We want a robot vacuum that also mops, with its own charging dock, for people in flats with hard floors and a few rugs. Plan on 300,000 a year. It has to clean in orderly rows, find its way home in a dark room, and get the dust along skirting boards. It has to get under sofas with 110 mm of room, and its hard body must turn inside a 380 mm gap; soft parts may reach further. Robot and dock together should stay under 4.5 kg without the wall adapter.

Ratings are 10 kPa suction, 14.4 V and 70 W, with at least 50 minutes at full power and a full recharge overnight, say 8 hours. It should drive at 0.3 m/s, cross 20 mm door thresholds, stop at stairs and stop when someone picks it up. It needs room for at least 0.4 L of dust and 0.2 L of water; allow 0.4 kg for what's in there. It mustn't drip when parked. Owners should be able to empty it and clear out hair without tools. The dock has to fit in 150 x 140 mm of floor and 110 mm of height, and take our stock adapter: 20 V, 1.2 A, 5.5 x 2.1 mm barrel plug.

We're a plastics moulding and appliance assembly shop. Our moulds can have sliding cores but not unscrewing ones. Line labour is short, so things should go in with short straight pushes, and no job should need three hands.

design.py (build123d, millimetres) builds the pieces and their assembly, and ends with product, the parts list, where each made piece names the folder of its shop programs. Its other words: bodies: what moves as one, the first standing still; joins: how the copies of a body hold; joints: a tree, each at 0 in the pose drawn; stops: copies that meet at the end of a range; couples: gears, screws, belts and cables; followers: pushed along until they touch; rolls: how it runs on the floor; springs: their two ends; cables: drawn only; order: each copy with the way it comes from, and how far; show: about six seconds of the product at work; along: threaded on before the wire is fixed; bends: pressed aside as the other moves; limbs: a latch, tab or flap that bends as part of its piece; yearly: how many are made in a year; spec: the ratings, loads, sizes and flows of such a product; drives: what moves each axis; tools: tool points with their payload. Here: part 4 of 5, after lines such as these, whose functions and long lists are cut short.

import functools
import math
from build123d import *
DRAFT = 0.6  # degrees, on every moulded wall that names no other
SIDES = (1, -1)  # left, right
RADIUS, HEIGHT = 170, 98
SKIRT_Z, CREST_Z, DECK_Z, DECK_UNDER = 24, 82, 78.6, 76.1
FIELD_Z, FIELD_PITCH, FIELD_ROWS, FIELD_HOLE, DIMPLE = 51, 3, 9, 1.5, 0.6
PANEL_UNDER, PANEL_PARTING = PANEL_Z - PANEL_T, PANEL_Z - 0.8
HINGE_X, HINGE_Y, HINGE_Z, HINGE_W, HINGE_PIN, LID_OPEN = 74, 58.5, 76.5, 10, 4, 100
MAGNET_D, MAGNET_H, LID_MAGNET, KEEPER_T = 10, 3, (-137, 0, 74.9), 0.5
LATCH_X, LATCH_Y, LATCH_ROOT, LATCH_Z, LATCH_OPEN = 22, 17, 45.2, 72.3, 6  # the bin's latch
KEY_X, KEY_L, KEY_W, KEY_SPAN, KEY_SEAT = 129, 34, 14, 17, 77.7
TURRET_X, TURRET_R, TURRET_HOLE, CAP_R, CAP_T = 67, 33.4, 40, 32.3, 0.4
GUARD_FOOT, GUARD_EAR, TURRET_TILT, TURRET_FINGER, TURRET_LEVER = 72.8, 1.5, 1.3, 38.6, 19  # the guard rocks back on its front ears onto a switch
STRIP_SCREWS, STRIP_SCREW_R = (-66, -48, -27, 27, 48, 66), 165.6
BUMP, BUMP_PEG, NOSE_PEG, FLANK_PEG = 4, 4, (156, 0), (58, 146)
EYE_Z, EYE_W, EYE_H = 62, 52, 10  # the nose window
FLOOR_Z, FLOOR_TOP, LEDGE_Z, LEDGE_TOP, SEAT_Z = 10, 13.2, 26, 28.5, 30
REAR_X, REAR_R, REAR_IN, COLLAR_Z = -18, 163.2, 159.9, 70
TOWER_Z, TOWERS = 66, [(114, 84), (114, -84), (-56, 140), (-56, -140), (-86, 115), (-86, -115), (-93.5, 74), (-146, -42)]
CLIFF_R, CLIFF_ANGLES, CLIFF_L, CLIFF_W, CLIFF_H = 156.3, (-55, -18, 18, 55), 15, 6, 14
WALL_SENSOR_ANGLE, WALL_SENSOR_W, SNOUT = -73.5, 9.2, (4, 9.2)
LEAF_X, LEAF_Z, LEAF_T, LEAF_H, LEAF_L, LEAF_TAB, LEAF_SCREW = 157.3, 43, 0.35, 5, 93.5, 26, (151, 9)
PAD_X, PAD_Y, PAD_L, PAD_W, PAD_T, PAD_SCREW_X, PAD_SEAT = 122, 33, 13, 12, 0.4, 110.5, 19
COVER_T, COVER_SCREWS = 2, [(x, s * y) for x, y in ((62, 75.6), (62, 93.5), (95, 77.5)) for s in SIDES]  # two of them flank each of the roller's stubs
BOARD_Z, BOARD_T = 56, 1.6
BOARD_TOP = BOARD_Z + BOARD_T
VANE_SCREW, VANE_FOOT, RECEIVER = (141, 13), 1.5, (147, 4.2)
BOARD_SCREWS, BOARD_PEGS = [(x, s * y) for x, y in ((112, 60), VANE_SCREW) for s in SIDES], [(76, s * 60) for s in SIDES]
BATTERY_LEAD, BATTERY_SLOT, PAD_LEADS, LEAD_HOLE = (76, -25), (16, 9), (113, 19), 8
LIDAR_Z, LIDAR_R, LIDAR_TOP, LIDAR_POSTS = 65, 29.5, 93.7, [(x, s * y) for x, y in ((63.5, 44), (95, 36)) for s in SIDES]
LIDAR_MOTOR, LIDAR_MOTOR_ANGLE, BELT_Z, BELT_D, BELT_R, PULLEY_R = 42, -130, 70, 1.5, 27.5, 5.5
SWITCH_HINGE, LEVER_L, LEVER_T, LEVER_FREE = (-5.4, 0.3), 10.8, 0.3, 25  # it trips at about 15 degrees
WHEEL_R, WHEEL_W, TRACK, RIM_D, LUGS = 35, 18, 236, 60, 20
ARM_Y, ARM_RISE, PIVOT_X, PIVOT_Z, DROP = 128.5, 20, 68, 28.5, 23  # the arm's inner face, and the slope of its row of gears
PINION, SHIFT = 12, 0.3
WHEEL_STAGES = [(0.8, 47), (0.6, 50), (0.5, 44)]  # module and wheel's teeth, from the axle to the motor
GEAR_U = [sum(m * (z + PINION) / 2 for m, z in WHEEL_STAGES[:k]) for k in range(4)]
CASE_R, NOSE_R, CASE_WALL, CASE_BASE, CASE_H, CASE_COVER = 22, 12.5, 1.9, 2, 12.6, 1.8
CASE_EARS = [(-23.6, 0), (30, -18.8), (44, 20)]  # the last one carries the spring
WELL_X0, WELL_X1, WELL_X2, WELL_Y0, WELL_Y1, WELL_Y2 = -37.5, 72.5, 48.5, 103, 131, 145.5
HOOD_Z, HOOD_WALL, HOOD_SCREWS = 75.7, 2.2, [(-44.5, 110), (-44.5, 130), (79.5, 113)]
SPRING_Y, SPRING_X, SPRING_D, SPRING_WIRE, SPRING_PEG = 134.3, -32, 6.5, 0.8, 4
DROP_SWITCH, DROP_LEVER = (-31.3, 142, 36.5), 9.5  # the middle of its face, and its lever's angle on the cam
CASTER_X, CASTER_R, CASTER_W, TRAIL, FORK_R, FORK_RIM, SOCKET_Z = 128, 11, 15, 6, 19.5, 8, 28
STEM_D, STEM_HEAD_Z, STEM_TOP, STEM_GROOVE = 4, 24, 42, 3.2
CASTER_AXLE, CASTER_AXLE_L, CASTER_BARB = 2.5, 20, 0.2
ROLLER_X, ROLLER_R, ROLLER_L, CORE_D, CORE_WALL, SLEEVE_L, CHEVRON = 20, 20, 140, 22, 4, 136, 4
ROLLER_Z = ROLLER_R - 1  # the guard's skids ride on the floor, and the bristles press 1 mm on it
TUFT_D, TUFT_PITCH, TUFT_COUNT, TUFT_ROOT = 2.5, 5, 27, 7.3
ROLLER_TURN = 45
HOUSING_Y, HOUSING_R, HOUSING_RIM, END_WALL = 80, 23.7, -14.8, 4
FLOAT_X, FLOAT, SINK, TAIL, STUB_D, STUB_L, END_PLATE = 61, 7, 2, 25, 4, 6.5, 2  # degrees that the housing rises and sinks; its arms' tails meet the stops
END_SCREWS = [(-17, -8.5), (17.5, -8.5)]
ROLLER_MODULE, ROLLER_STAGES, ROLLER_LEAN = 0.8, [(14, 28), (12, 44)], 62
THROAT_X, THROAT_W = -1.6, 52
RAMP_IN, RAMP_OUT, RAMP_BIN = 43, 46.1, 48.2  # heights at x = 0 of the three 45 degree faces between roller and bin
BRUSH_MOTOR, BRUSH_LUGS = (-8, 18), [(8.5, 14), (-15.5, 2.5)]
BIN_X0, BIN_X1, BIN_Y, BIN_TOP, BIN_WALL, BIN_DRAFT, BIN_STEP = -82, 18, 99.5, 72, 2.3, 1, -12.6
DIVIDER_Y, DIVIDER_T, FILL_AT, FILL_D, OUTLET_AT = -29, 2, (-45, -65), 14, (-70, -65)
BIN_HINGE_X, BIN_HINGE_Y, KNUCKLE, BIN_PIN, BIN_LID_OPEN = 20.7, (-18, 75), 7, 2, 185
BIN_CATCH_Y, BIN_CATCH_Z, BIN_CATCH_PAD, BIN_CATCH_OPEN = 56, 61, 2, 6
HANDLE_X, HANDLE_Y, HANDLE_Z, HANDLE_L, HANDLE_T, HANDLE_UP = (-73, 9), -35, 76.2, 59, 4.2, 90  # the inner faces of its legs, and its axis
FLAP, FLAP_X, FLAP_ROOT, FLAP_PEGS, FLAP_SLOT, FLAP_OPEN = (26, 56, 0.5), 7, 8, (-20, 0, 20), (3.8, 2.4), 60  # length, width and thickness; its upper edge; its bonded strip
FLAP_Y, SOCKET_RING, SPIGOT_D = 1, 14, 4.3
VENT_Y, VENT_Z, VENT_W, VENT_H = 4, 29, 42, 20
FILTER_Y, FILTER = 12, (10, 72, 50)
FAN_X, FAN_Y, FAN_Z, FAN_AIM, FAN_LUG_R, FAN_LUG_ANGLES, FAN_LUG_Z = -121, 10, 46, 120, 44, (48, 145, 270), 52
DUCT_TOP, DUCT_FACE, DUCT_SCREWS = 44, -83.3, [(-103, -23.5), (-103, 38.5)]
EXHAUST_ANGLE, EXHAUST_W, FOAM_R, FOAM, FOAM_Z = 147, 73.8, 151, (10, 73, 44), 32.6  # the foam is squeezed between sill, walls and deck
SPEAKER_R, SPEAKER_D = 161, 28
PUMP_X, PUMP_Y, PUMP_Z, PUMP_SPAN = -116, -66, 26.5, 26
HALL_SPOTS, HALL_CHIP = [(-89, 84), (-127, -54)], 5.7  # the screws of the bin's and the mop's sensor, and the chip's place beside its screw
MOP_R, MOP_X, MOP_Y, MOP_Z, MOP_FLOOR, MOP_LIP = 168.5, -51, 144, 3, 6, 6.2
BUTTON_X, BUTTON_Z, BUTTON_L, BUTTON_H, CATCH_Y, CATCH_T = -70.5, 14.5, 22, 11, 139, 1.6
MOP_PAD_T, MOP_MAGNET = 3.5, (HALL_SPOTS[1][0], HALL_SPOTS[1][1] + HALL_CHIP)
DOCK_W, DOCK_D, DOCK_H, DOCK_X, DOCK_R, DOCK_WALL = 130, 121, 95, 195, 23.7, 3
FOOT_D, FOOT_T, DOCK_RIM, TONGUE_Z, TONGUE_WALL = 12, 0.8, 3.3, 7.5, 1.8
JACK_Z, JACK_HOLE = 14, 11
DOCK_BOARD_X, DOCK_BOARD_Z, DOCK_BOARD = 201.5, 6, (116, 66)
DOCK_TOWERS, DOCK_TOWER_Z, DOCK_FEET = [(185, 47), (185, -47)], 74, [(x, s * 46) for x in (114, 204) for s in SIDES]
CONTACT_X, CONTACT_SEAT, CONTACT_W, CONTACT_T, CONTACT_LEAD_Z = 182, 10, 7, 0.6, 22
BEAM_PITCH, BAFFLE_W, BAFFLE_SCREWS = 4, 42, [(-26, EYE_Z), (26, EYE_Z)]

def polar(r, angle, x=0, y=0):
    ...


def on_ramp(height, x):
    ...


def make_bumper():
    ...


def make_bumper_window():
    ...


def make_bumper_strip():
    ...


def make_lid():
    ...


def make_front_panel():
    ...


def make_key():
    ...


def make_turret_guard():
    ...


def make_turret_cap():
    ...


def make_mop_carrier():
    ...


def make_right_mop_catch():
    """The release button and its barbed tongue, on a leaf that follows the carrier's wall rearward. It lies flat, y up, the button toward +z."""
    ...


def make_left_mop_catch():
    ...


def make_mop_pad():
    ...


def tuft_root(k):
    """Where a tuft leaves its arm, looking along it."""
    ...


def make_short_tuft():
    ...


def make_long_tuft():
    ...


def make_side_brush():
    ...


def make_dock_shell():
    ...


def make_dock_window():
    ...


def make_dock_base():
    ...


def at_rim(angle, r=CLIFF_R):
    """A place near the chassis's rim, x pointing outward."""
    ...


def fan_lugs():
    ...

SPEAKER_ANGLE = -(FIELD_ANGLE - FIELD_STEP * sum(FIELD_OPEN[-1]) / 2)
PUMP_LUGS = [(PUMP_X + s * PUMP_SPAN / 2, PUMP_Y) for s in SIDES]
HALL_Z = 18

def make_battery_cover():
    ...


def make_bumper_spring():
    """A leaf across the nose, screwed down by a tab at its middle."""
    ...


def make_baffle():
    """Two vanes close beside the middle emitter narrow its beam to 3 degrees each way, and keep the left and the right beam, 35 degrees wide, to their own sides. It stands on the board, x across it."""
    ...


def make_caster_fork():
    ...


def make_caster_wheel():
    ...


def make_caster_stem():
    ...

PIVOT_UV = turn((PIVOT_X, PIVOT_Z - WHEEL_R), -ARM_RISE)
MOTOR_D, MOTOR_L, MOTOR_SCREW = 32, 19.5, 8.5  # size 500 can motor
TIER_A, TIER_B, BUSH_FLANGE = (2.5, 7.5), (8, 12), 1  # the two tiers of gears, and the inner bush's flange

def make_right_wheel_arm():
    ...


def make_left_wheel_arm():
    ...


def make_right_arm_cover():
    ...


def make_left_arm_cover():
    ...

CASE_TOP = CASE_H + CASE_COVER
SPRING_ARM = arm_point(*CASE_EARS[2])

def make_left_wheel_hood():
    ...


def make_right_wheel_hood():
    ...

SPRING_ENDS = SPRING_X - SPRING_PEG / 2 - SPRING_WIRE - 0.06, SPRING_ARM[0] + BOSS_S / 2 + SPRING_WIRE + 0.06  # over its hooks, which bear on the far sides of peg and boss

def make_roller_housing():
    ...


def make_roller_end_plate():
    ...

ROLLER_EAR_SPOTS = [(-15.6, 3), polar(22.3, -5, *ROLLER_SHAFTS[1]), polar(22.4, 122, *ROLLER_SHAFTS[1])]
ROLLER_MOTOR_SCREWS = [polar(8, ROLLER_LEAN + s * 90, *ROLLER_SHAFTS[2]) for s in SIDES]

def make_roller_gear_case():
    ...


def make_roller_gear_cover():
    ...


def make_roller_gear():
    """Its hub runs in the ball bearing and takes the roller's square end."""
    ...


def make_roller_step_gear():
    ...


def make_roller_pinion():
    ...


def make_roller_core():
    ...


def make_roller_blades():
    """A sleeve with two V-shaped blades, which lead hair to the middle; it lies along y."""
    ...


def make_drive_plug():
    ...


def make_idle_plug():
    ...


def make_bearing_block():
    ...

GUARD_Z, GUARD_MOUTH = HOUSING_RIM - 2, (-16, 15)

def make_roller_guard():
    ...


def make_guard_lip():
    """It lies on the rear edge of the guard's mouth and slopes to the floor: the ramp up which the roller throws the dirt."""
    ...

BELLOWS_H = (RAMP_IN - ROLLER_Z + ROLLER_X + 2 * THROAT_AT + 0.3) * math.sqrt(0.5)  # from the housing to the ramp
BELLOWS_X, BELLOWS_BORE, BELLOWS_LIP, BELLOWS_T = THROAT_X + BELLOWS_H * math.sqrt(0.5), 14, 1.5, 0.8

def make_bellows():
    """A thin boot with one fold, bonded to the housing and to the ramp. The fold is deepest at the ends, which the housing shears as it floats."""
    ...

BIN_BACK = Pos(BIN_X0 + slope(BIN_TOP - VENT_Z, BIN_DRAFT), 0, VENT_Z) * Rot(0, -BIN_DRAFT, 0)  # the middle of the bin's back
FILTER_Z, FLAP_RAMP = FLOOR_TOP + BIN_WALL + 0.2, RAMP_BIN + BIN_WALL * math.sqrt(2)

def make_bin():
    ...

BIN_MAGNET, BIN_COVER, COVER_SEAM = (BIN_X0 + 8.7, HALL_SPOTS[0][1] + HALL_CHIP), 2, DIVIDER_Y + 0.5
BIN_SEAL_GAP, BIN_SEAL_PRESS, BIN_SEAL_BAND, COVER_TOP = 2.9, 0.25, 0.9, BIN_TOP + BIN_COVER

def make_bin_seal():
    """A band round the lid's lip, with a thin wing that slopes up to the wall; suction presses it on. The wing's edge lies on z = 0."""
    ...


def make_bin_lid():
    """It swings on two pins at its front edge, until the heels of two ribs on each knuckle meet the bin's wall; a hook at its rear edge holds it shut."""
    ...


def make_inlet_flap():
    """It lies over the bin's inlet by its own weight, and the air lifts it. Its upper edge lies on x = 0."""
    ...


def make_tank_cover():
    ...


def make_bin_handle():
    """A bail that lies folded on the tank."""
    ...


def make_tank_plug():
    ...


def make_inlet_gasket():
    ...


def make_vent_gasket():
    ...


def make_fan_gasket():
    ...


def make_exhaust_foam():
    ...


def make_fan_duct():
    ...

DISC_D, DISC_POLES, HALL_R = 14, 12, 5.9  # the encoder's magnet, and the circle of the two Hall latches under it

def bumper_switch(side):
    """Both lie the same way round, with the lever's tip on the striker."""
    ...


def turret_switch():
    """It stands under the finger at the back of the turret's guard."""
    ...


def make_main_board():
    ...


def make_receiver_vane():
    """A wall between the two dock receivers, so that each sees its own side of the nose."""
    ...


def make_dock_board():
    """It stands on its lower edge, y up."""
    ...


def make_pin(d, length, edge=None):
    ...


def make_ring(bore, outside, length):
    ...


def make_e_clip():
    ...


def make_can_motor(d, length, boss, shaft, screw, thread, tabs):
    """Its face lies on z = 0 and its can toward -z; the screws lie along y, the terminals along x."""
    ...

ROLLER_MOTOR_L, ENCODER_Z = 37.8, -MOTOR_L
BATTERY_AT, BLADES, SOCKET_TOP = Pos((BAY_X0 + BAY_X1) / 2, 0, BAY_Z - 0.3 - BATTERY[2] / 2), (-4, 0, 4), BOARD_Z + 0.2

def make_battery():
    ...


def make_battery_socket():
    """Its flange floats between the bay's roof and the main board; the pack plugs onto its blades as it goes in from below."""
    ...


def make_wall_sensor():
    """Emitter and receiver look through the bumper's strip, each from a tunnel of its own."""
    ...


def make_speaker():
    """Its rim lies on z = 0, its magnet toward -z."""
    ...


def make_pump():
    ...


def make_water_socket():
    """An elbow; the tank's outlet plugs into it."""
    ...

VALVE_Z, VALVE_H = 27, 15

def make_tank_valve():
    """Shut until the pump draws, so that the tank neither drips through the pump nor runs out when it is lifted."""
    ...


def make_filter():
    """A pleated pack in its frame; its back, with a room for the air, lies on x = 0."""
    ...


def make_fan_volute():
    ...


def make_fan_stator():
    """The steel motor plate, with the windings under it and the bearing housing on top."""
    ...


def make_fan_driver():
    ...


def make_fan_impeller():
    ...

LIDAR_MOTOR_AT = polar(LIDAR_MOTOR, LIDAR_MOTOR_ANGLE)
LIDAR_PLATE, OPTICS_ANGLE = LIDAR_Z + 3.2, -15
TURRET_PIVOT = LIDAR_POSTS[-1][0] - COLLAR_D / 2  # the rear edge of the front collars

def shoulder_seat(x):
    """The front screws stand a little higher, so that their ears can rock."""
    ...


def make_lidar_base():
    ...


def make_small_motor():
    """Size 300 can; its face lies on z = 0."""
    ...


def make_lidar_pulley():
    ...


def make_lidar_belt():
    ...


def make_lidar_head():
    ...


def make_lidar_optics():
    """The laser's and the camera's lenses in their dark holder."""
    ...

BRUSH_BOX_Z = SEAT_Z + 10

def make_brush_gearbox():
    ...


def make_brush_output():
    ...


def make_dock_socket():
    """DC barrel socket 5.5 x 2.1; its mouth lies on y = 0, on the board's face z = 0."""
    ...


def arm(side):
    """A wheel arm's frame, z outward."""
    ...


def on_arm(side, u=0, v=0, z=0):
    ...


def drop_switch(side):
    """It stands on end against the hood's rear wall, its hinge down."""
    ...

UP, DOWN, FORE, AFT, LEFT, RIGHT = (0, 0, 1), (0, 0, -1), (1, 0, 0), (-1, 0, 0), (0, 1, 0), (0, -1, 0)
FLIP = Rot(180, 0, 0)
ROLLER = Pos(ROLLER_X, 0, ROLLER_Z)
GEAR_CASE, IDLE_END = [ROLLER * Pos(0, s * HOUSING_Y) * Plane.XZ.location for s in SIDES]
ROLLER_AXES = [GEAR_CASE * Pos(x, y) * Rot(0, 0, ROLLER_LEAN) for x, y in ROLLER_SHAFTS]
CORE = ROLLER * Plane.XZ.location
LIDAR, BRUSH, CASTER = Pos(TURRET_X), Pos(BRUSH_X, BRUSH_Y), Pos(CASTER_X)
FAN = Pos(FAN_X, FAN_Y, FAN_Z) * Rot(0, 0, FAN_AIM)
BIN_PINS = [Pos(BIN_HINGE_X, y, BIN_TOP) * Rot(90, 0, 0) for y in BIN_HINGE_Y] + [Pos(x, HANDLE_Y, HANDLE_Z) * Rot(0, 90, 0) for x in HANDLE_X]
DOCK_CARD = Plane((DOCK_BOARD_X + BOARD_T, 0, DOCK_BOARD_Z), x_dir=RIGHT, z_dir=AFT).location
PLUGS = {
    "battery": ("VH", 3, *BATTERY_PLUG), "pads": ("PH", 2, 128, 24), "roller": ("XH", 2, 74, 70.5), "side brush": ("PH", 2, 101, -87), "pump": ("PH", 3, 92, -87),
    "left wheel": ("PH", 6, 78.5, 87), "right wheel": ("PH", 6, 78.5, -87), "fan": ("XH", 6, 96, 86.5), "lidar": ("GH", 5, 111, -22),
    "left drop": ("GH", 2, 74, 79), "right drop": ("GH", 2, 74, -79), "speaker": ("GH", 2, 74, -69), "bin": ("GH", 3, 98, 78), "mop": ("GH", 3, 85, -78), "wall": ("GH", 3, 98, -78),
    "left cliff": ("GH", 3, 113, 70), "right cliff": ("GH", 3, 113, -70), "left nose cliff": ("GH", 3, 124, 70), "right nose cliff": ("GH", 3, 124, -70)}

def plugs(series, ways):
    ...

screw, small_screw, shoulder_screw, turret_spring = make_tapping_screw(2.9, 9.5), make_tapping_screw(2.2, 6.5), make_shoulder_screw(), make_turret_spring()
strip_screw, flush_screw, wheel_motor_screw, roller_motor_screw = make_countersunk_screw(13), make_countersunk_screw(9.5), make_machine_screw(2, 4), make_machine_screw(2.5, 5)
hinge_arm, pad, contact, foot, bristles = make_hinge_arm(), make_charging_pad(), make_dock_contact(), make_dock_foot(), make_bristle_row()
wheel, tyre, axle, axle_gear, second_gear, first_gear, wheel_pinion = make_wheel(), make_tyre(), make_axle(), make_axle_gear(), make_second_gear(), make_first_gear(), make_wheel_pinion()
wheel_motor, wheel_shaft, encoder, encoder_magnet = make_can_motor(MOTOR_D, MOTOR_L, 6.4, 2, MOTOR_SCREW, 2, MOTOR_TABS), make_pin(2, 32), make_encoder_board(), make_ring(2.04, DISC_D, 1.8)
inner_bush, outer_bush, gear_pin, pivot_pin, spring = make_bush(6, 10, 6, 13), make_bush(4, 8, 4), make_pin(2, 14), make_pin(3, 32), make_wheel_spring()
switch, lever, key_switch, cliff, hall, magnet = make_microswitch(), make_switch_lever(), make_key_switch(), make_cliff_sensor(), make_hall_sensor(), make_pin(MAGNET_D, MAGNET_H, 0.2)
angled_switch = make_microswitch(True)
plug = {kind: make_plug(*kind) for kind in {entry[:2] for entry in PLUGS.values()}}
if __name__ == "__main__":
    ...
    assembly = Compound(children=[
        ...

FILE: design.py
        Pos() * make_front_panel(),  # Front panel-1
        Pos(KEY_X) * make_key(),  # Key-1
        Pos() * make_lid(),  # Lid-1
        *[Pos(HINGE_X, s * HINGE_Y, HINGE_Z) * Plane.XZ.location * hinge_arm for s in SIDES],  # Hinge arm
        Pos(*LID_MAGNET[:2], PANEL_UNDER) * make_pin(MAGNET_D, KEEPER_T, 0.1),  # Lid keeper-1
        LIDAR * make_turret_guard(),  # Turret guard-1
        Pos(TURRET_X, 0, HEIGHT - CAP_T) * make_turret_cap(),  # Turret cap-1
        *[Pos(x, y, LIDAR_PLATE) * turret_spring for x, y in LIDAR_POSTS[:2]],  # Turret spring
        turret_switch() * switch,  # Turret switch-1
        turret_switch() * Pos(*SWITCH_HINGE) * Rot(0, 0, TURRET_LEVER) * lever,  # Turret switch lever-1
        Pos() * make_bumper(),  # Bumper-1
        Pos() * make_bumper_strip(),  # Bumper strip-1
        Pos() * make_bumper_window(),  # Bumper window-1
        Pos() * make_bumper_spring(),  # Bumper spring-1
        *[bumper_switch(s) * angled_switch for s in SIDES],  # Bumper switch
        *[bumper_switch(s) * Pos(*SWITCH_HINGE) * Rot(0, 0, LEVER_FREE) * lever for s in SIDES],  # Bumper switch lever

        arm(1) * FLIP * make_left_wheel_arm(),  # Left wheel arm-1
        arm(-1) * make_right_wheel_arm(),  # Right wheel arm-1
        arm(1) * FLIP * make_left_arm_cover(),  # Left arm cover-1
        arm(-1) * make_right_arm_cover(),  # Right arm cover-1
        Pos() * make_left_wheel_hood(),  # Left wheel hood-1
        Pos() * make_right_wheel_hood(),  # Right wheel hood-1
        *[arm(s) * wheel for s in SIDES],  # Wheel
        *[arm(s) * tyre for s in SIDES],  # Tyre
        *[arm(s) * axle for s in SIDES],  # Axle
        *[arm(s) * axle_gear for s in SIDES],  # Axle gear
        *[on_arm(s, GEAR_U[1]) * second_gear for s in SIDES],  # Second gear
        *[on_arm(s, GEAR_U[2]) * first_gear for s in SIDES],  # First gear
        *[on_arm(s, GEAR_U[3]) * wheel_pinion for s in SIDES],  # Wheel pinion
        *[on_arm(s, GEAR_U[3]) * wheel_motor for s in SIDES],  # Wheel motor
        *[on_arm(s, GEAR_U[3], z=TIER_A[1] - 31.8) * wheel_shaft for s in SIDES],  # Wheel motor shaft
        *[on_arm(s, GEAR_U[3], z=ENCODER_Z) * Rot(0, 0, 90 + 90 * s) * FLIP * encoder for s in SIDES],  # Encoder board
        *[on_arm(s, GEAR_U[3], z=TIER_A[1] - 31.8) * encoder_magnet for s in SIDES],  # Encoder magnet
        *[on_arm(s, z=-4) * inner_bush for s in SIDES],  # Inner bush
        *[on_arm(s, z=CASE_TOP - 4) * outer_bush for s in SIDES],  # Outer bush
        *[on_arm(s, u) * gear_pin for s in SIDES for u in GEAR_U[1:3]],  # Gear pin
        *[on_arm(s, *PIVOT_UV, WELL_Y0 - 2 - ARM_Y) * pivot_pin for s in SIDES],  # Pivot pin
        *[Pos(SPRING_ENDS[0], s * SPRING_Y, SPRING_ARM[1]) * Rot(0, 90, 90) * spring for s in SIDES],  # Wheel spring
        *[drop_switch(s) * switch for s in SIDES],  # Drop switch
        *[drop_switch(s) * Pos(*SWITCH_HINGE) * Rot(0, 0, DROP_LEVER) * lever for s in SIDES],  # Drop switch lever

        CASTER * make_caster_fork(),  # Caster fork-1
        CASTER * make_caster_stem(),  # Caster stem-1
        CASTER * Pos(0, 0, STEM_TOP + 0.12) * make_e_clip(),  # Caster clip-1
        CASTER * Pos(-TRAIL, 0, CASTER_R) * Plane.XZ.location * make_caster_wheel(),  # Caster wheel-1
        CASTER * Pos(-TRAIL, CASTER_AXLE_L / 2, CASTER_R) * Plane.XZ.location * make_pin(CASTER_AXLE, CASTER_AXLE_L),  # Caster axle-1

        ROLLER * make_roller_housing(),  # Roller housing-1
        IDLE_END * make_roller_end_plate(),  # Roller end plate-1
        GEAR_CASE * make_roller_gear_case(),  # Roller gear case-1
        GEAR_CASE * make_roller_gear_cover(),  # Roller gear cover-1
        ROLLER_AXES[0] * make_roller_gear(),  # Roller gear-1
        ROLLER_AXES[1] * make_roller_step_gear(),  # Roller step gear-1
        ROLLER_AXES[2] * make_roller_pinion(),  # Roller pinion-1
        ROLLER_AXES[1] * Pos(0, 0, -14.2) * make_pin(3, 14),  # Roller gear pin-1
        ROLLER_AXES[2] * FLIP * make_can_motor(27.7, ROLLER_MOTOR_L, 10, 2.3, 8, 2.5, 9),  # Roller motor-1
        ROLLER_AXES[2] * Pos(0, 0, -12) * make_pin(2.3, 51),  # Roller motor shaft-1
        GEAR_CASE * Pos(0, 0, -0.5) * make_ring(10, 12.9, 5),  # Roller bearing inner-1
        GEAR_CASE * Pos(0, 0, -0.5) * make_ring(13, 19, 5),  # Roller bearing outer-1
        CORE * Rot(0, 0, -ROLLER_TURN) * make_roller_core(),  # Roller core-1
        ROLLER * Rot(0, ROLLER_TURN + 90, 0) * make_roller_blades(),  # Roller blades-1
        *[ROLLER * Rot(0, ROLLER_TURN + angle, 0) * bristles for angle in (0, 180)],  # Bristle row
        CORE * Pos(0, 0, -ROLLER_L / 2) * Rot(0, 0, ROLLER_LEAN) * FLIP * make_drive_plug(),  # Drive plug-1
        CORE * Pos(0, 0, ROLLER_L / 2) * make_idle_plug(),  # Idle plug-1
        CORE * Pos(0, 0, ROLLER_L / 2 - 7.5) * make_pin(4, 16),  # Roller pin-1
        CORE * Pos(0, 0, ROLLER_L / 2 + 1.8) * make_bearing_block(),  # Bearing block-1
        ROLLER * make_roller_guard(),  # Roller guard-1
        ROLLER * Pos(GUARD_MOUTH[0], 0, HOUSING_RIM) * Plane.XZ.location * make_guard_lip(),  # Guard lip-1
        on_ramp(RAMP_IN - BELLOWS_H * math.sqrt(2), BELLOWS_X) * make_bellows(),  # Bellows-1

        BRUSH * make_brush_gearbox(),  # Side brush gearbox-1
        BRUSH * Pos(*BRUSH_MOTOR, BRUSH_BOX_Z) * FLIP * make_small_motor(),  # Side brush motor-1
        BRUSH * make_brush_output(),  # Side brush output-1
        BRUSH * make_side_brush(),  # Side brush-1
        BRUSH * tuft_root(0) * make_short_tuft(),  # Short tuft-1
        BRUSH * tuft_root(1) * make_long_tuft(),  # Long tuft-1

        LIDAR * make_lidar_base(),  # Lidar base-1
        LIDAR * Pos(*LIDAR_MOTOR_AT, LIDAR_Z) * make_small_motor(),  # Lidar motor-1
        LIDAR * Pos(*LIDAR_MOTOR_AT, LIDAR_Z) * make_lidar_pulley(),  # Lidar pulley-1
        LIDAR * Pos(0, 0, BELT_Z) * Rot(0, 0, LIDAR_MOTOR_ANGLE) * make_lidar_belt(),  # Lidar belt-1
        LIDAR * make_lidar_head(),  # Lidar head-1
        LIDAR * make_lidar_optics(),  # Lidar optics-1

        Pos() * make_bin(),  # Bin-1
        Pos() * make_bin_lid(),  # Bin lid-1
        Pos(0, 0, BIN_TOP - 0.6) * make_bin_seal(),  # Bin seal-1
        Pos() * make_bin_handle(),  # Bin handle-1
        *[place * Pos(0, 0, -KNUCKLE) * gear_pin for place in BIN_PINS],  # Bin pin
        on_ramp(FLAP_RAMP, FLAP_X) * make_inlet_flap(),  # Inlet flap-1
        Pos(*OUTLET_AT, VALVE_Z) * make_tank_valve(),  # Tank valve-1
        Pos() * make_tank_cover(),  # Tank cover-1
        Pos(*FILL_AT, COVER_TOP) * make_tank_plug(),  # Tank plug-1
        BIN_BACK * Pos(BIN_WALL, FILTER_Y, FILTER_Z - VENT_Z) * make_filter(),  # Filter-1
        Pos(*BIN_MAGNET, FLOOR_TOP + 1.5) * magnet,  # Magnet-1
        on_ramp(RAMP_OUT, THROAT_X - 0.8) * make_inlet_gasket(),  # Inlet gasket-1
        BIN_BACK * Pos(DUCT_FACE - BIN_X0 - 0.82, VENT_Y) * Plane.YZ.location * make_vent_gasket(),  # Vent gasket-1
        Pos() * make_fan_duct(),  # Fan duct-1
        Pos(FAN_X, FAN_Y, DUCT_TOP) * make_fan_gasket(),  # Fan gasket-1
        FAN * make_fan_volute(),  # Fan volute-1
        FAN * make_fan_stator(),  # Fan stator-1
        Pos(FAN_X, FAN_Y, FAN_Z) * make_fan_driver(),  # Fan driver-1
        FAN * make_fan_impeller(),  # Fan impeller-1
        Rot(0, 0, EXHAUST_ANGLE) * Pos(FOAM_R, 0, FOAM_Z + FOAM[2] / 2) * Plane.YZ.location * make_exhaust_foam(),  # Exhaust foam-1
        Pos(PUMP_X, PUMP_Y, PUMP_Z) * make_pump(),  # Pump-1
        Pos(*OUTLET_AT, FLOOR_TOP) * make_water_socket(),  # Water socket-1

        Pos() * make_mop_carrier(),  # Mop carrier-1
        Pos(BUTTON_X, CATCH_Y) * Rot(0, 0, 180) * Plane.XZ.location * make_left_mop_catch(),  # Left mop catch-1
        Pos(BUTTON_X, -CATCH_Y) * Plane.XZ.location * make_right_mop_catch(),  # Right mop catch-1
        Pos() * make_mop_pad(),  # Mop pad-1
        Pos(*MOP_MAGNET, MOP_FLOOR) * magnet,  # Magnet-2
        Pos(*LID_MAGNET) * magnet,  # Magnet-3

        BATTERY_AT * make_battery(),  # Battery-1
        Pos(*BATTERY_LEAD) * make_battery_socket(),  # Battery socket-1
        Pos() * make_battery_cover(),  # Battery cover-1
        Pos(0, 0, BOARD_Z) * make_main_board(),  # Main board-1
        Pos() * make_receiver_vane(),  # Receiver vane-1
        *[Pos(KEY_X + s * KEY_SPAN / 2, 0, BOARD_TOP) * key_switch for s in SIDES],  # Key switch
        *[place * plug["VH", 3] for place in plugs("VH", 3)],  # Plug VH3
        *[place * plug["XH", 2] for place in plugs("XH", 2)],  # Plug XH2
        *[place * plug["PH", 6] for place in plugs("PH", 6)],  # Plug PH6
        *[place * plug["XH", 6] for place in plugs("XH", 6)],  # Plug XH6
        *[place * plug["PH", 3] for place in plugs("PH", 3)],  # Plug PH3
        *[place * plug["PH", 2] for place in plugs("PH", 2)],  # Plug PH2
        *[place * plug["GH", 5] for place in plugs("GH", 5)],  # Plug GH5
        *[place * plug["GH", 3] for place in plugs("GH", 3)],  # Plug GH3
        *[place * plug["GH", 2] for place in plugs("GH", 2)],  # Plug GH2
        *[Pos(0, s * PAD_Y) * pad for s in SIDES],  # Charging pad
        *[at_rim(angle) * Pos(0, 0, LEDGE_TOP) * cliff for angle in CLIFF_ANGLES],  # Cliff sensor
        at_rim(WALL_SENSOR_ANGLE) * Pos(0, 0, LEDGE_TOP) * make_wall_sensor(),  # Wall sensor-1
        *[Pos(x, y, HALL_Z) * hall for x, y in HALL_SPOTS],  # Hall sensor
        Rot(0, 0, SPEAKER_ANGLE) * Pos(SPEAKER_R + 0.05, 0, FIELD_Z) * Rot(0, 90 + DRAFT, 0) * make_speaker(),  # Speaker-1

        Pos() * make_dock_shell(),  # Dock shell-1
        Pos() * make_dock_window(),  # Dock window-1
        Pos() * make_dock_base(),  # Dock base-1
        *[Pos(x, y) * foot for x, y in DOCK_FEET],  # Dock foot
        *[Pos(0, s * PAD_Y) * contact for s in SIDES],  # Dock contact
        DOCK_CARD * make_dock_board(),  # Dock board-1
        DOCK_CARD * Pos(0, EYE_Z - DOCK_BOARD_Z, BOARD_T) * make_baffle(),  # Baffle-1
        DOCK_CARD * Pos(DOCK_BOARD[0] / 2 + 1, JACK_Z - DOCK_BOARD_Z, BOARD_T) * Rot(0, 0, 90) * make_dock_socket(),  # Dock socket-1

        *[Pos(x, y, TOWER_Z - 2) * FLIP * screw for x, y in TOWERS],  # Shell screw
        *[Pos(x, s * y, SEAT_Z + 2.2) * screw for s in SIDES for x, y in HOOD_SCREWS],  # Hood screw
        *[Pos(x, y, BOARD_TOP + VANE_FOOT * (x == VANE_SCREW[0])) * screw for x, y in BOARD_SCREWS],  # Board screw
        *[Pos(x, y, shoulder_seat(x)) * shoulder_screw for x, y in LIDAR_POSTS],  # Lidar screw
        *[Pos(x, y, FAN_LUG_Z + 2) * screw for x, y in fan_lugs()],  # Fan screw
        *[Pos(x, y, PUMP_Z + 2) * screw for x, y in PUMP_LUGS],  # Pump screw
        *[BRUSH * Pos(x, y, SEAT_Z + 2) * screw for x, y in BRUSH_LUGS],  # Gearbox screw
        *[Pos(x, y, DOCK_TOWER_Z - 2) * FLIP * screw for x, y in DOCK_TOWERS],  # Dock screw
        *[on_arm(s, u, v, CASE_TOP) * small_screw for s in SIDES for u, v in CASE_EARS],  # Arm screw
        *[on_arm(s, GEAR_U[3], v * MOTOR_SCREW, CASE_BASE) * wheel_motor_screw for s in SIDES for v in SIDES],  # Wheel motor screw
        *[GEAR_CASE * Pos(x, y, -END_PLATE) * FLIP * roller_motor_screw for x, y in ROLLER_MOTOR_SCREWS],  # Roller motor screw
        *[GEAR_CASE * Pos(x, y, -CASE_H - CASE_COVER) * FLIP * small_screw for x, y in ROLLER_EAR_SPOTS],  # Gear cover screw
        *[GEAR_CASE * Pos(x, y, -END_PLATE) * FLIP * small_screw for x, y in END_SCREWS],  # Gear case screw
        *[IDLE_END * Pos(x, y, END_PLATE) * small_screw for x, y in END_SCREWS],  # End plate screw
        *[Pos(LEAF_SCREW[0], s * LEAF_SCREW[1], LEAF_Z + LEAF_T) * small_screw for s in SIDES],  # Spring screw
        *[Pos(PAD_SCREW_X, s * PAD_Y, PAD_SEAT + PAD_T) * small_screw for s in SIDES],  # Pad screw
        *[Pos(x, y, HALL_Z + 1) * small_screw for x, y in HALL_SPOTS],  # Sensor screw
        *[Pos(CONTACT_X, s * PAD_Y, CONTACT_SEAT + CONTACT_T) * small_screw for s in SIDES],  # Contact screw
        *[DOCK_CARD * Pos(y, z - DOCK_BOARD_Z) * FLIP * small_screw for y, z in BAFFLE_SCREWS],  # Baffle screw
        *[Pos(*polar(STRIP_SCREW_R, angle), SKIRT_Z) * FLIP * strip_screw for angle in STRIP_SCREWS],  # Strip screw
        *[Pos(x, y, FLOOR_Z) * FLIP * flush_screw for x, y in COVER_SCREWS],  # Cover screw
        *[Pos(x, y, FLOOR_Z) * FLIP * flush_screw for x, y in DUCT_SCREWS],  # Duct screw
    ])


# The product

WHITE, GREY, DARK, BLACK, NATURAL = "#f2f2f0 plastic", "#c9cacc plastic", "#2b2c2f plastic", "#111214 plastic", "#ece8dc plastic"
MADE = [  # material, finish, pieces
    ("PC-ABS", DARK, ["Chassis", "Battery cover", "Roller guard", "Fan duct", "Bin handle"]),
    ("ABS", WHITE, ["Front panel"]),
    ("ABS", GREY, ["Roller core"]),
    ("ABS", BLACK, ["Baffle", "Receiver vane"]),
    ("PC-ABS", WHITE, ["Upper shell", "Lid", "Hinge arm", "Bumper", "Turret guard", "Dock shell", "Dock base"]),
    ("PC", "#9a9b9d plastic", ["Bumper strip"]),  # its grey, like the black of the two windows, lets infrared through: the wall sensor looks through it
    ("PC", BLACK, ["Bumper window", "Dock window", "Mop carrier"]),
    ("PC", "clear", ["Bin", "Bin lid", "Tank cover"]),
    ("PA6-GF30", DARK, ["Left wheel arm", "Right wheel arm", "Left arm cover", "Right arm cover", "Left wheel hood", "Right wheel hood", "Wheel", "Roller housing", "Roller end plate", "Roller gear case", "Roller gear cover", "Drive plug", "Idle plug"]),
    ("acetal (POM)", NATURAL, ["Axle gear", "Second gear", "First gear", "Wheel pinion", "Roller gear", "Roller step gear", "Roller pinion", "Bearing block"]),
    ("acetal (POM)", BLACK, ["Left mop catch", "Right mop catch", "Caster fork", "Caster wheel"]),
    ("TPU", "black rubber", ["Tyre", "Side brush"]),
    ("TPU", "#e8641b plastic", ["Roller blades"]),
    ("silicone", "#dcdcda plastic", ["Key"]),
    ("silicone", "grey rubber", ["Tank plug"]),
    ("rubber EPDM", "black rubber", ["Dock foot", "Guard lip", "Bin seal", "Inlet flap", "Bellows"]),
    ("foam", "black foam", ["Inlet gasket", "Vent gasket", "Fan gasket", "Exhaust foam"]),
    ("fabric", "dark grey fabric", ["Mop pad"]),
    ("aluminium 5052-H32", "aluminium", ["Turret cap"]),
    ("stainless spring steel 301", "stainless steel", ["Bumper spring"]),
    ("phosphor bronze", "nickel", ["Charging pad", "Dock contact"]),
    ("cold-heading steel C10C", "zinc steel", ["Axle", "Caster stem"]),
    ("stainless steel 304", "stainless steel", ["Wheel spring", "Turret spring"]),
    ("FR4", "green", ["Main board", "Encoder board", "Dock board"])]
pieces = {name: {"folder": name.lower().replace(" ", "_"), "material": material, "finish": finish} for material, finish, names in MADE for name in names}


def unit(bought, *parts):
    """A bought unit and its parts: name, material, finish, grams."""
    pieces.update({name: {"bought": bought, "material": material, "finish": finish, "grams": grams} for name, material, finish, grams in parts})


def thread(male, d, pitch, start, end):
    return {"male": male, "d": d, "pitch": pitch, "from": start, "to": end}


for standard, names in {
        "TAPPING 2.9x9.5": ["Shell screw", "Hood screw", "Fan screw", "Pump screw", "Gearbox screw", "Dock screw", "Board screw"],
        "TAPPING 2.2x6.5": ["Arm screw", "Gear cover screw", "Gear case screw", "End plate screw", "Spring screw", "Pad screw", "Sensor screw", "Contact screw", "Baffle screw"],
        "ISO7045 M2x4": ["Wheel motor screw"], "ISO7045 M2.5x5": ["Roller motor screw"], "ISO2338 2x14": ["Gear pin"], "ISO2338 2.5x20": ["Caster axle"], "ISO2338 3x32": ["Pivot pin"], "ISO2338 3x14": ["Roller gear pin"],
        "BEARING 6800": ["Roller bearing inner", "Roller bearing outer"], "DIN6799 3.2": ["Caster clip"], "MAGNET 10x3": ["Magnet"]}.items():
    pieces.update({name: {"bought": standard} for name in names})
for name, length in (("Strip screw", 13), ("Cover screw", 9.5), ("Duct screw", 9.5)):
    unit(f"countersunk thread-forming screw 2.2 x {length}", (name, "steel", "zinc steel", round(0.03 * length, 1)))
    pieces[name]["threads"] = [thread(True, 2.2, -1, [0, 0, -1], [0, 0, -length])]
unit("thread-forming shoulder screw 2.9 x 9.5, shoulder 4 x 6.1", ("Lidar screw", "steel", "zinc steel", 1.2))
pieces["Lidar screw"]["threads"] = [thread(True, 2.9, -1.1, [0, 0, 0], [0, 0, -9.5])]
unit("pin 4 x 16, knurled over half its length", ("Roller pin", "steel", "steel", 1.6))
unit("stainless hinge pin 2 x 14, knurled over half its length", ("Bin pin", "stainless steel", "stainless steel", 0.3))
unit("brushed DC motor 500, 12 V, 5600 rpm, with knurled shaft and rear shaft", ("Wheel motor", "steel", "zinc steel", 50), ("Wheel motor shaft", "steel", "steel", 0.8))
unit("brushed DC motor RS-385 with knurled shaft and interference filter, 12 V, 9500 rpm", ("Roller motor", "steel", "zinc steel", 75), ("Roller motor shaft", "steel", "steel", 1.6))
pieces["Wheel motor"]["threads"] = [thread(False, 2, 0.4, [0, s * MOTOR_SCREW, 0], [0, s * MOTOR_SCREW, -4]) for s in SIDES]
pieces["Roller motor"]["threads"] = [thread(False, 2.5, 0.45, [0, s * 8, 0], [0, s * 8, -4]) for s in SIDES]
unit("side brush gear motor with grooved 6 mm hexagon shaft, 12 V, 200 rpm, 30:1", ("Side brush gearbox", "acetal", DARK, 20), ("Side brush motor", "steel", "zinc steel", 22), ("Side brush output", "acetal", NATURAL, 2))
unit("laser scanner with its belt drive and DC motor, 5 V, 300 rpm", ("Lidar base", "PC", BLACK, 62), ("Lidar motor", "steel", "zinc steel", 22), ("Lidar pulley", "acetal", NATURAL, 0.5),
     ("Lidar belt", "rubber", "black rubber", 0.5), ("Lidar head", "PC", "#e2371a plastic", 85), ("Lidar optics", "PC", BLACK, 10))

unit("brushless blower motor 14.4 V 55 W, 10 kPa, with driver", ("Fan volute", "PBT", BLACK, 45), ("Fan stator", "steel", "zinc steel", 65), ("Fan driver", "FR4", "green", 5), ("Fan impeller", "steel and PBT", NATURAL, 35))
unit("lithium-ion pack 14.4 V 5200 mAh, with protection board and thermistor", ("Battery", "lithium-ion cells", "#2f6fc0 plastic", 410))
unit("blade connector for the pack, 3 ways, 10 A", ("Battery socket", "PA66", BLACK, 1.5))
unit("diaphragm water pump 5 V 1 W, with two outlets", ("Pump", "PP", NATURAL, 35))
unit(f"rubber elbow socket for a {SPIGOT_D} mm spigot", ("Water socket", "rubber EPDM", "grey rubber", 0.7))
unit("silicone check valve for a 4 mm nipple, opens at 3 kPa", ("Tank valve", "silicone", "grey rubber", 0.4))
unit("self-adhesive steel disc 10 x 0.5", ("Lid keeper", "steel", "zinc steel", 0.3))
unit("pleated filter E11 in a gasketed frame, 72 x 50 x 10", ("Filter", "PP", WHITE, 12))
for kind, pins in (("Bumper", "right-angle"), ("Drop", "straight"), ("Turret", "straight")):
    unit(f"lever microswitch 12.8 x 6.5 x 5.8 with {pins} pins, 0.25 N, 30 V 0.1 A", (f"{kind} switch", "PBT", BLACK, 0.6), (f"{kind} switch lever", "stainless steel", "stainless steel", 0.1))
unit("tactile switch 6 x 6 x 13, 24 V 50 mA", ("Key switch", "PBT", BLACK, 0.4))
unit("infrared cliff sensor 3.3 V", ("Cliff sensor", "PC", "clear", 3))
unit("infrared wall sensor 3.3 V", ("Wall sensor", "PC", BLACK, 1.5))
unit("Hall switch on its carrier, 3.3 V", ("Hall sensor", "FR4", "green", 0.3))
unit(f"bonded ferrite encoder disc {DISC_D} x 2 x 1.8, {DISC_POLES} poles on its face", ("Encoder magnet", "ferrite", "dark grey", 1))
unit("voice loudspeaker 28 mm, 8 ohm, 1 W", ("Speaker", "steel", "zinc steel", 5.5))
unit("DC power jack 5.5 x 2.1, 24 V 2.5 A", ("Dock socket", "PBT", BLACK, 1.7))
unit("flanged sintered bronze bush 6 x 10 x 6", ("Inner bush", "sintered bronze", "bronze", 2.3))
unit("sintered bronze bush 4 x 8 x 4", ("Outer bush", "sintered bronze", "bronze", 1))
unit("nylon bristle tuft 40 mm", ("Short tuft", "nylon bristles", BLACK, 0.4))
unit("nylon bristle tuft 60 mm", ("Long tuft", "nylon bristles", BLACK, 0.7))
unit(f"{TUFT_COUNT} nylon tufts {TUFT_D} x 13 with wire anchors", ("Bristle row", "nylon bristles", DARK, 2))
for series, ways in sorted({entry[:2] for entry in PLUGS.values()}):
    unit(f"JST {series} header and plug, {ways} ways", (f"Plug {series}{ways}", "PA66", NATURAL, round(0.15 * ways, 1)))
for name in ("Bumper spring", "Dock contact", "Left mop catch", "Right mop catch", "Short tuft", "Long tuft", "Bristle row"):
    pieces[name]["flexible"] = True


def one(*names):
    return [f"{name}-1" for name in names]


def copies(name, count, group=1):
    """The copies of a piece, or the n-th set of so many."""
    return [f"{name}-{k + 1}" for k in range(count * (group - 1), count * group)]


def spot(place):
    return [round(v, 3) for v in place.position]


def hinge(name, on, place, axis=LEFT, **more):
    return {"name": name, "type": "hinge", "on": on, "moves": name, "at": spot(place), "axis": axis, **more}


def put(what, way=UP, travel=100, **more):
    return {"put": [what] if isinstance(what, str) else what, "from": way, "travel": travel, **more}


def group(name, first, *steps):
    return {"group": name, "steps": [{"put": [first] if isinstance(first, str) else first}, *steps]}


# The motors' machine screws have a locking patch; all other screws form their own thread and grip in it.
FAN_PARTS = one("Fan volute", "Fan stator", "Fan driver", "Fan impeller")
LIDAR_PARTS = one("Lidar base", "Lidar motor", "Lidar pulley", "Lidar belt", "Lidar head", "Lidar optics")
PLUG_COPIES = [copy for kind in sorted({entry[:2] for entry in PLUGS.values()}) for copy in copies("Plug %s%d" % kind, len(plugs(*kind)))]
DOCK = one("Dock base", "Dock shell", "Dock window", "Dock board", "Baffle", "Dock socket") + copies("Dock foot", 4) + [c for name in ("Dock contact", "Dock screw", "Contact screw", "Baffle screw") for c in copies(name, 2)]
MOP_CATCHES = one("Left mop catch", "Right mop catch")
LEAVE, BIN_LIFT = 240, 250  # how far the robot backs off its dock, and how far the bin is raised to come clear of the open lid
bodies = {
    "chassis": ["Chassis-1"],
    "dock": DOCK,
    "lid": ["Lid-1", "Lid keeper-1", *copies("Hinge arm", 2)],
    "bumper": one("Bumper", "Bumper strip", "Bumper window") + copies("Strip screw", len(STRIP_SCREWS)),
    "bin": one("Bin", "Tank valve", "Tank cover", "Tank plug", "Filter", "Magnet", "Inlet flap") + copies("Bin pin", 4),
    "bin lid": one("Bin lid", "Bin seal"),
    "bin handle": one("Bin handle"),
    "turret": one("Turret guard", "Turret cap"),
    "turret lever": one("Turret switch lever"),
    "caster": one("Caster fork", "Caster stem", "Caster clip", "Caster axle"),
    "caster wheel": one("Caster wheel"),
    "roller housing": one("Roller housing", "Roller end plate", "Roller gear case", "Roller gear cover", "Roller gear pin", "Roller motor", "Roller bearing outer", "Bearing block", "Roller guard", "Guard lip", "Bellows")
    + copies("Roller motor screw", 2) + copies("Gear cover screw", 3) + copies("Gear case screw", 2) + copies("End plate screw", 2),
    "roller": one("Roller core", "Roller blades", "Drive plug", "Idle plug", "Roller pin", "Roller gear", "Roller bearing inner") + copies("Bristle row", 2),
    "roller step gear": one("Roller step gear"),
    "roller rotor": one("Roller motor shaft", "Roller pinion"),
    "side brush": one("Side brush", "Short tuft", "Long tuft", "Side brush output"),
    "lidar": one("Lidar head", "Lidar optics"),
    "lidar pulley": one("Lidar pulley"),
    "fan": one("Fan impeller")}
joints = [
    hinge("lid", "chassis", Pos(HINGE_X, 0, HINGE_Z), range=[0, LID_OPEN]),  # a magnet keeps it shut; open, it stands past centre
    {"name": "bumper", "type": "slide", "on": "chassis", "moves": "bumper", "at": [RADIUS - 10, 0, SKIRT_Z], "axis": AFT, "range": [0, BUMP]},  # hit from one side it swings about the far peg instead
    {"name": "bin", "type": "slide", "on": "chassis", "moves": "bin", "at": [(BIN_X0 + BIN_X1) / 2, 0, BIN_TOP], "axis": UP, "range": [0, BIN_LIFT], "after": {"lid": LID_OPEN, "bin latch": LATCH_OPEN}, "comes_out": True, "holds_by": "hand"},  # latched when down; raised, it hangs from the fingers
    hinge("bin handle", "bin", Pos(sum(HANDLE_X) / 2, HANDLE_Y, HANDLE_Z), AFT, range=[0, HANDLE_UP], after={"lid": LID_OPEN}, holds_by="hand"),
    hinge("bin lid", "bin", Pos(BIN_HINGE_X, sum(BIN_HINGE_Y) / 2, BIN_TOP), range=[0, BIN_LID_OPEN], after={"lid": LID_OPEN, "bin latch": LATCH_OPEN, "bin": BIN_LIFT, "bin catch": BIN_CATCH_OPEN}),
    hinge("turret", "chassis", Pos(TURRET_PIVOT, 0, GUARD_FOOT), RIGHT, range=[0, TURRET_TILT]),  # a push of 3 N at its top trips the switch
    hinge("turret lever", "chassis", turret_switch() * Pos(*SWITCH_HINGE), FORE, range=[-TURRET_LEVER, LEVER_FREE - TURRET_LEVER]),
    {"name": "dock", "type": "slide", "on": "chassis", "moves": "dock", "at": [DOCK_X, 0, DOCK_RIM], "axis": FORE, "range": [0, LEAVE], "loose": True},  # the dock stands on the floor and the robot drives off it
    hinge("caster", "chassis", CASTER * Pos(0, 0, SOCKET_Z), UP),
    hinge("caster wheel", "caster", CASTER * Pos(-TRAIL, 0, CASTER_R)),
    hinge("roller housing", "chassis", Pos(FLOAT_X, 0, ROLLER_Z), range=[-SINK, FLOAT], lifted=True, holds_by="load"),  # its weight keeps its skids on the floor
    hinge("roller", "roller housing", ROLLER), hinge("roller step gear", "roller housing", ROLLER_AXES[1]), hinge("roller rotor", "roller housing", ROLLER_AXES[2]),
    hinge("side brush", "chassis", BRUSH * Pos(0, 0, SEAT_Z), UP),
    hinge("lidar", "chassis", LIDAR * Pos(0, 0, BELT_Z), UP), hinge("lidar pulley", "chassis", LIDAR * Pos(*LIDAR_MOTOR_AT, BELT_Z), UP),
    hinge("fan", "chassis", FAN, UP)]
limbs = [
    {"name": "bin latch", "of": "Upper shell-1", "box": [[BIN_X1, LATCH_Y - 5.5, COLLAR_Z - 4], [LATCH_X + 2, LATCH_ROOT - 0.3, DECK_Z + 1]], "at": [LATCH_X, LATCH_ROOT, DECK_Z], "axis": UP, "range": [0, LATCH_OPEN]},
    {"name": "bin catch", "of": "Bin lid-1", "box": [[BIN_X0 - 5, BIN_CATCH_Y - 5, BIN_CATCH_Z - 7], [BIN_X0, BIN_CATCH_Y + 5, BIN_TOP - 0.2]], "at": [BIN_X0 - BIN_CATCH_PAD - 0.8, BIN_CATCH_Y, BIN_TOP], "axis": LEFT, "range": [0, BIN_CATCH_OPEN]},
    {"name": "inlet flap", "of": "Inlet flap-1", "box": [[-FLAP[0] - 1, -FLAP[1], -1], [-FLAP_ROOT, FLAP[1], 1]], "at": spot(on_ramp(FLAP_RAMP, FLAP_X) * Pos(-FLAP_ROOT, 0, FLAP[2])), "axis": LEFT, "range": [0, FLAP_OPEN]}]
stops = [
    {"joint": "lid", "at": 0, "between": one("Lid", "Upper shell")}, {"joint": "lid", "at": LID_OPEN, "between": one("Hinge arm", "Upper shell")},
    {"joint": "bumper", "at": 0, "between": one("Bumper strip", "Chassis")}, {"joint": "bumper", "at": BUMP, "between": one("Bumper strip", "Chassis")},
    {"joint": "bin", "at": 0, "between": one("Bin", "Chassis")},
    {"joint": "bin handle", "at": 0, "between": one("Bin handle", "Tank cover")}, {"joint": "bin handle", "at": HANDLE_UP, "between": one("Bin handle", "Tank cover")},
    {"joint": "bin lid", "at": 0, "between": one("Bin lid", "Bin")}, {"joint": "bin lid", "at": BIN_LID_OPEN, "between": one("Bin lid", "Bin")},
    {"joint": "turret", "at": 0, "between": one("Turret guard", "Lidar screw")}, {"joint": "turret", "at": TURRET_TILT, "between": one("Turret guard", "Lidar base")},
    {"joint": "roller housing", "at": -SINK, "between": one("Roller gear case", "Chassis")}, {"joint": "roller housing", "at": FLOAT, "between": one("Roller gear case", "Battery cover")}]
couples = [
    {"follows": "roller step gear", "drive": "roller", "ratio": -ROLLER_STAGES[0][1] / ROLLER_STAGES[0][0], "between": one("Roller step gear", "Roller gear")},
    {"follows": "roller rotor", "drive": "roller step gear", "ratio": -ROLLER_STAGES[1][1] / ROLLER_STAGES[1][0], "between": one("Roller pinion", "Roller step gear")},
    {"follows": "lidar pulley", "drive": "lidar", "between": one("Lidar pulley", "Lidar head"), "belt": "Lidar belt-1"}]
drives = [
    {"joint": "roller", "by": one("Roller motor", "Roller motor shaft"), "rated": 0.05, "peak": 0.21, "speed": 6600},
    {"joint": "side brush", "by": one("Side brush gearbox", "Side brush output"), "rated": 0.02, "peak": 0.07, "speed": 1200},
    {"joint": "lidar", "by": one("Lidar motor", "Lidar pulley"), "rated": 0.003, "peak": 0.012, "speed": 1800},
    {"joint": "fan", "by": one("Fan stator", "Fan impeller"), "rated": 0.01, "peak": 0.02, "speed": 228000}]
joins = [[*one(a, b), how] for a, b, how in (
    ("Front panel", "Upper shell", "snap"), ("Turret cap", "Turret guard", "glue"), ("Bumper window", "Bumper", "glue"), ("Dock window", "Dock shell", "glue"), ("Dock socket", "Dock board", "solder"),
    ("Caster stem", "Caster fork", "press"), ("Caster axle", "Caster fork", "snap"), ("Caster clip", "Caster stem", "snap"),
    ("Roller gear pin", "Roller gear case", "press"), ("Roller bearing outer", "Roller gear case", "glue"), ("Roller gear", "Roller bearing inner", "press"), ("Roller pinion", "Roller motor shaft", "press"),
    ("Roller blades", "Roller core", "overmould"), ("Drive plug", "Roller core", "glue"), ("Idle plug", "Roller core", "glue"), ("Roller pin", "Idle plug", "press"),
    ("Roller guard", "Roller housing", "snap"), ("Guard lip", "Roller guard", "glue"), ("Bellows", "Roller housing", "glue"),
    ("Side brush", "Short tuft", "overmould"), ("Side brush", "Long tuft", "overmould"), ("Side brush", "Side brush output", "snap"),
    ("Tank cover", "Bin", "weld"), ("Bin seal", "Bin lid", "glue"), ("Inlet flap", "Bin", "glue"), ("Tank valve", "Bin", "press"), ("Tank plug", "Tank cover", "press"), ("Magnet", "Bin", "glue"),
    ("Inlet gasket", "Chassis", "glue"), ("Vent gasket", "Fan duct", "glue"), ("Fan gasket", "Fan duct", "glue"), ("Exhaust foam", "Chassis", "glue"), ("Water socket", "Chassis", "glue"),
    ("Speaker", "Chassis", "glue"), ("Wall sensor", "Chassis", "glue"), ("Lid keeper", "Lid", "glue"),
    ("Fan duct", "Chassis", "glue"),  # a bead of sealant under its foot; two screws hold it
    ("Mop pad", "Mop carrier", "glue"))]  # hook-and-loop tape, so that the pad comes off to be washed
joins += [["Magnet-2", "Mop carrier-1", "glue"], ["Magnet-3", "Upper shell-1", "glue"]]
for names, onto, how in ((copies("Hinge arm", 2), "Lid", "weld"), (copies("Bristle row", 2), "Roller core", "press"), (MOP_CATCHES, "Mop carrier", "press"), (MOP_CATCHES, "Chassis", "snap"),
                         (copies("Cliff sensor", 4), "Chassis", "glue"), (copies("Dock foot", 4), "Dock base", "glue"), (PLUG_COPIES + copies("Key switch", 2) + copies("Bumper switch", 2) + one("Turret switch"), "Main board", "solder"),
                         (copies("Bin pin", 2), "Bin", "press"), (copies("Bin pin", 2, 2), "Tank cover", "press")):
    joins += [[name, f"{onto}-1", how] for name in names]
bends = [["Bumper spring-1", "Bumper-1"], ["Bin seal-1", "Bin-1"], ["Bellows-1", "Chassis-1"], ["Bellows-1", "Inlet gasket-1"]]
bends += [[tuft, other] for tuft in one("Short tuft", "Long tuft") for other in ("Roller guard-1", "Roller end plate-1", "Bristle row-1", "Bristle row-2")] + [[f"Dock contact-{n}", f"Charging pad-{n}"] for n in (1, 2)]
springs = [{"copy": f"Turret spring-{n}", "from": ["chassis", [x, y, LIDAR_PLATE]], "to": ["turret", [x, y, GUARD_FOOT]]} for n, (x, y) in enumerate(LIDAR_POSTS[:2], 1)]
followers, wheel_steps = [{"joint": "turret lever", "between": one("Turret switch lever", "Turret guard"), "toward": 1}], []

for n, (s, side) in enumerate(zip(SIDES, ("left", "right")), 1):
    these = lambda *names: [f"{name}-{n}" for name in names]
    case, cover, hood = one(*[f"{side.title()} {name}" for name in ("wheel arm", "arm cover", "wheel hood")])
    train = [f"{side} {name}" for name in ("wheel", "second gear", "first gear", "rotor")]
    gears = these("Axle gear", "Second gear", "First gear", "Wheel pinion")
    out, inward = (0, s, 0), (0, -s, 0)
    bodies[f"{side} arm"] = [case, cover, *these("Wheel motor", "Encoder board", "Inner bush", "Outer bush", "Pivot pin"), *copies("Gear pin", 2, n), *copies("Arm screw", 3, n), *copies("Wheel motor screw", 2, n)]
    bodies.update(zip(train, (these("Wheel", "Tyre", "Axle", "Axle gear"), gears[1:2], gears[2:3], these("Wheel pinion", "Wheel motor shaft", "Encoder magnet"))))
    joints.append(hinge(f"{side} arm", "chassis", Pos(PIVOT_X, s * TRACK / 2, PIVOT_Z), RIGHT, range=[0, DROP], lifted=True))
    joints += [hinge(name, f"{side} arm", on_arm(s, u)) for name, u in zip(train, GEAR_U)]
    stops += [{"joint": f"{side} arm", "at": 0, "between": [cover, hood]}, {"joint": f"{side} arm", "at": DROP, "between": [cover, "Chassis-1"]}]
    couples += [{"follows": train[k + 1], "drive": train[k], "ratio": -count / PINION, "between": [gears[k + 1], gears[k]]} for k, (_, count) in enumerate(WHEEL_STAGES)]
    drives.append({"joint": train[0], "by": these("Wheel motor", "Wheel motor shaft"), "rated": 0.1, "peak": 0.65, "speed": 490})
    springs.append({"copy": f"Wheel spring-{n}", "from": ["chassis", [SPRING_ENDS[0], s * SPRING_Y, SPRING_ARM[1]]], "to": [f"{side} arm", [SPRING_ENDS[1], s * SPRING_Y, SPRING_ARM[1]]]})
    for kind, place, axis, drawn, cam in (("Bumper", bumper_switch(s), DOWN, LEVER_FREE, "Bumper-1"), ("Drop", drop_switch(s), LEFT, DROP_LEVER, cover)):
        name, lever = f"{side} {kind.lower()} lever", these(f"{kind} switch lever")
        bodies[name] = lever
        joints.append(hinge(name, "chassis", place * Pos(*SWITCH_HINGE), axis, range=[-drawn, LEVER_FREE - drawn]))
        followers.append({"joint": name, "between": [*lever, cam], "toward": 1})
    joins += [[name, case, "press"] for name in these("Inner bush", "Pivot pin") + copies("Gear pin", 2, n)] + [[f"Outer bush-{n}", cover, "press"]]
    joins += [[*these(a, b), how] for a, b, how in (("Tyre", "Wheel", "overmould"), ("Axle", "Wheel", "press"), ("Axle gear", "Axle", "press"), ("Wheel pinion", "Wheel motor shaft", "press"),
                                                    ("Encoder magnet", "Wheel motor shaft", "glue"), ("Encoder board", "Wheel motor", "solder"))]
    wheel_steps += [
        group(f"{side} wheel", these("Wheel"), put(these("Tyre"), inward, 30), put(these("Axle"), inward, 50)),
        group(f"{side} cover", cover, put(these("Outer bush"), inward, 10)),
        group(f"{side} drive", case, put(these("Inner bush"), inward, 40), put(these("Wheel motor", "Wheel motor shaft"), inward, 50), put(copies("Wheel motor screw", 2, n), out, 30),
              put(these("Encoder board"), inward, 20), put(these("Encoder magnet"), inward, 20), put(gears[3], out, 30), put(copies("Gear pin", 2, n), out, 30), put(gears[2], out, 30),
              put(f"@{side} wheel", inward, 60), put(gears[0], out, 30), put(gears[1], out, 30), put(f"@{side} cover", out, 30), put(copies("Arm screw", 3, n), out, 20), put(these("Pivot pin"), inward, 50)),
        put(f"@{side} drive"),
        group(f"{side} hood", hood, put(these("Drop switch", "Drop switch lever"), DOWN, 40)),
        put(f"@{side} hood"), put(copies("Hood screw", 3, n)), put(these("Wheel spring"), UP, 30)]

order = [
    {"put": ["Chassis-1"]},
    group("caster wheel", "Caster wheel-1", put("Caster axle-1", LEFT, 30)), group("caster", "Caster fork-1", put("Caster stem-1", DOWN, 50), put("@caster wheel", DOWN, 40)),
    put("@caster", DOWN, 50), put("Caster clip-1", AFT, 10),
    put(copies("Charging pad", 2)), put(copies("Pad screw", 2)), put(copies("Cliff sensor", 4)), put("Wall sensor-1"), put(copies("Hall sensor", 2)), put(copies("Sensor screw", 2)),
    *wheel_steps,
    put(one("Side brush gearbox", "Side brush motor", "Side brush output")), put(copies("Gearbox screw", 2)),
    put("Water socket-1"), put("Pump-1"), put(copies("Pump screw", 2)), put("Speaker-1", (*polar(-1, SPEAKER_ANGLE), 0), 8), put("Exhaust foam-1"), put("Inlet gasket-1"),
    group("duct", "Fan duct-1", put("Vent gasket-1", FORE, 10), put("Fan gasket-1", UP, 10)),
    put("@duct"), put(copies("Duct screw", 2), DOWN, 30), put(FAN_PARTS), put(copies("Fan screw", 3)),
    put("Bumper spring-1"), put(copies("Spring screw", 2)),
    group("roller drive", "Roller gear case-1", put(one("Roller bearing outer", "Roller bearing inner"), RIGHT, 20), put(one("Roller motor", "Roller motor shaft"), RIGHT, 30), put(copies("Roller motor screw", 2), LEFT, 30),
          put("Roller pinion-1", LEFT, 30), put("Roller gear pin-1", LEFT, 30), put("Roller gear-1", LEFT, 30), put("Roller step gear-1", LEFT, 30), put("Roller gear cover-1", LEFT, 20), put(copies("Gear cover screw", 3), LEFT, 20)),
    group("roller housing", "Roller housing-1", put("@roller drive", LEFT, 60), put(copies("Gear case screw", 2), LEFT, 30), put("Roller end plate-1", RIGHT, 20), put(copies("End plate screw", 2), RIGHT, 20), put("Bellows-1", UP, 30)),
    put("@roller housing", DOWN, 80),
    group("main board", "Main board-1", put(PLUG_COPIES + copies("Key switch", 2), UP, 20), *[put([f"Bumper switch-{n}", f"Bumper switch lever-{n}"], UP, 20) for n in (1, 2)], put(one("Turret switch", "Turret switch lever"), UP, 20)),
    put("Battery socket-1"), put("@main board"), put("Receiver vane-1"), put(copies("Board screw", len(BOARD_SCREWS))), put(LIDAR_PARTS), put(copies("Turret spring", 2)),
    group("turret", "Turret guard-1", put("Turret cap-1", UP, 10)), put("@turret"), put(copies("Lidar screw", 4)),
    put("Upper shell-1"), put(copies("Shell screw", len(TOWERS)), DOWN),
    group("bumper", "Bumper-1", put("Bumper window-1", FORE, 10)), put("@bumper"), put("Bumper strip-1", DOWN, 40), put(copies("Strip screw", len(STRIP_SCREWS)), DOWN, 40),
    put("Battery-1", DOWN, 70), put("Battery cover-1", DOWN, 40), put(copies("Cover screw", len(COVER_SCREWS)), DOWN, 40),
    group("roller", "Roller core-1", put("Roller blades-1", RIGHT, 150), *[put(f"Bristle row-{n}", spot(Rot(0, ROLLER_TURN, 0) * Pos(0, 0, s)), 20) for n, s in enumerate(SIDES, 1)], put("Drive plug-1", LEFT, 20), put("Idle plug-1", RIGHT, 20), put("Roller pin-1", RIGHT, 20), put("Bearing block-1", RIGHT, 20)),
    {"put": ["@roller"], "path": [[0, -4.35, 0], [0, 0, -60]]},
    group("guard", "Roller guard-1", put("Guard lip-1", UP, 20)), put("@guard", DOWN, 40),
    group("side brush", one("Short tuft", "Long tuft"), put("Side brush-1", UP, 20)), put("@side brush", DOWN, 40),
    group("bin lid", "Bin lid-1", put("Bin seal-1", DOWN, 20)),
    group("tank cover", "Tank cover-1", put("Tank plug-1", UP, 20), put("Bin handle-1", UP, 20), put("Bin pin-3", AFT, 20), put("Bin pin-4", FORE, 20)),
    group("bin", "Bin-1", put("Magnet-1"), put("Tank valve-1"), put("Inlet flap-1"), put("@tank cover", UP, 20), put("Filter-1"), put("@bin lid", UP, 20), put("Bin pin-1", RIGHT, 20), put("Bin pin-2", LEFT, 20)), put("@bin"),
    group("lid", "Lid-1", put(copies("Hinge arm", 2), DOWN, 20), put("Lid keeper-1", DOWN, 10)), put("Magnet-3", UP, 20),
    {"put": ["@lid"], "path": [[0, 0, 4.3], [2.6, 0, 0], [0, 0, 40]]}, put("Key-1", UP, 40), put("Front panel-1", UP, 40),
    group("mop", "Mop carrier-1", put("Magnet-2", UP, 30), put(MOP_CATCHES, UP, 40), put("Mop pad-1", DOWN, 10)), put("@mop", DOWN, 40),
    group("dock board", "Dock board-1", put("Dock socket-1", AFT, 20), put("Baffle-1", AFT, 20), put(copies("Baffle screw", 2), FORE, 20)),
    group("dock", "Dock base-1", put(copies("Dock foot", 4), DOWN, 10), put(copies("Dock contact", 2)), put(copies("Contact screw", 2)), put("@dock board"), put("Dock shell-1"), put("Dock window-1", AFT, 30), put(copies("Dock screw", 2), DOWN)),
    put("@dock", DOWN, 110)]
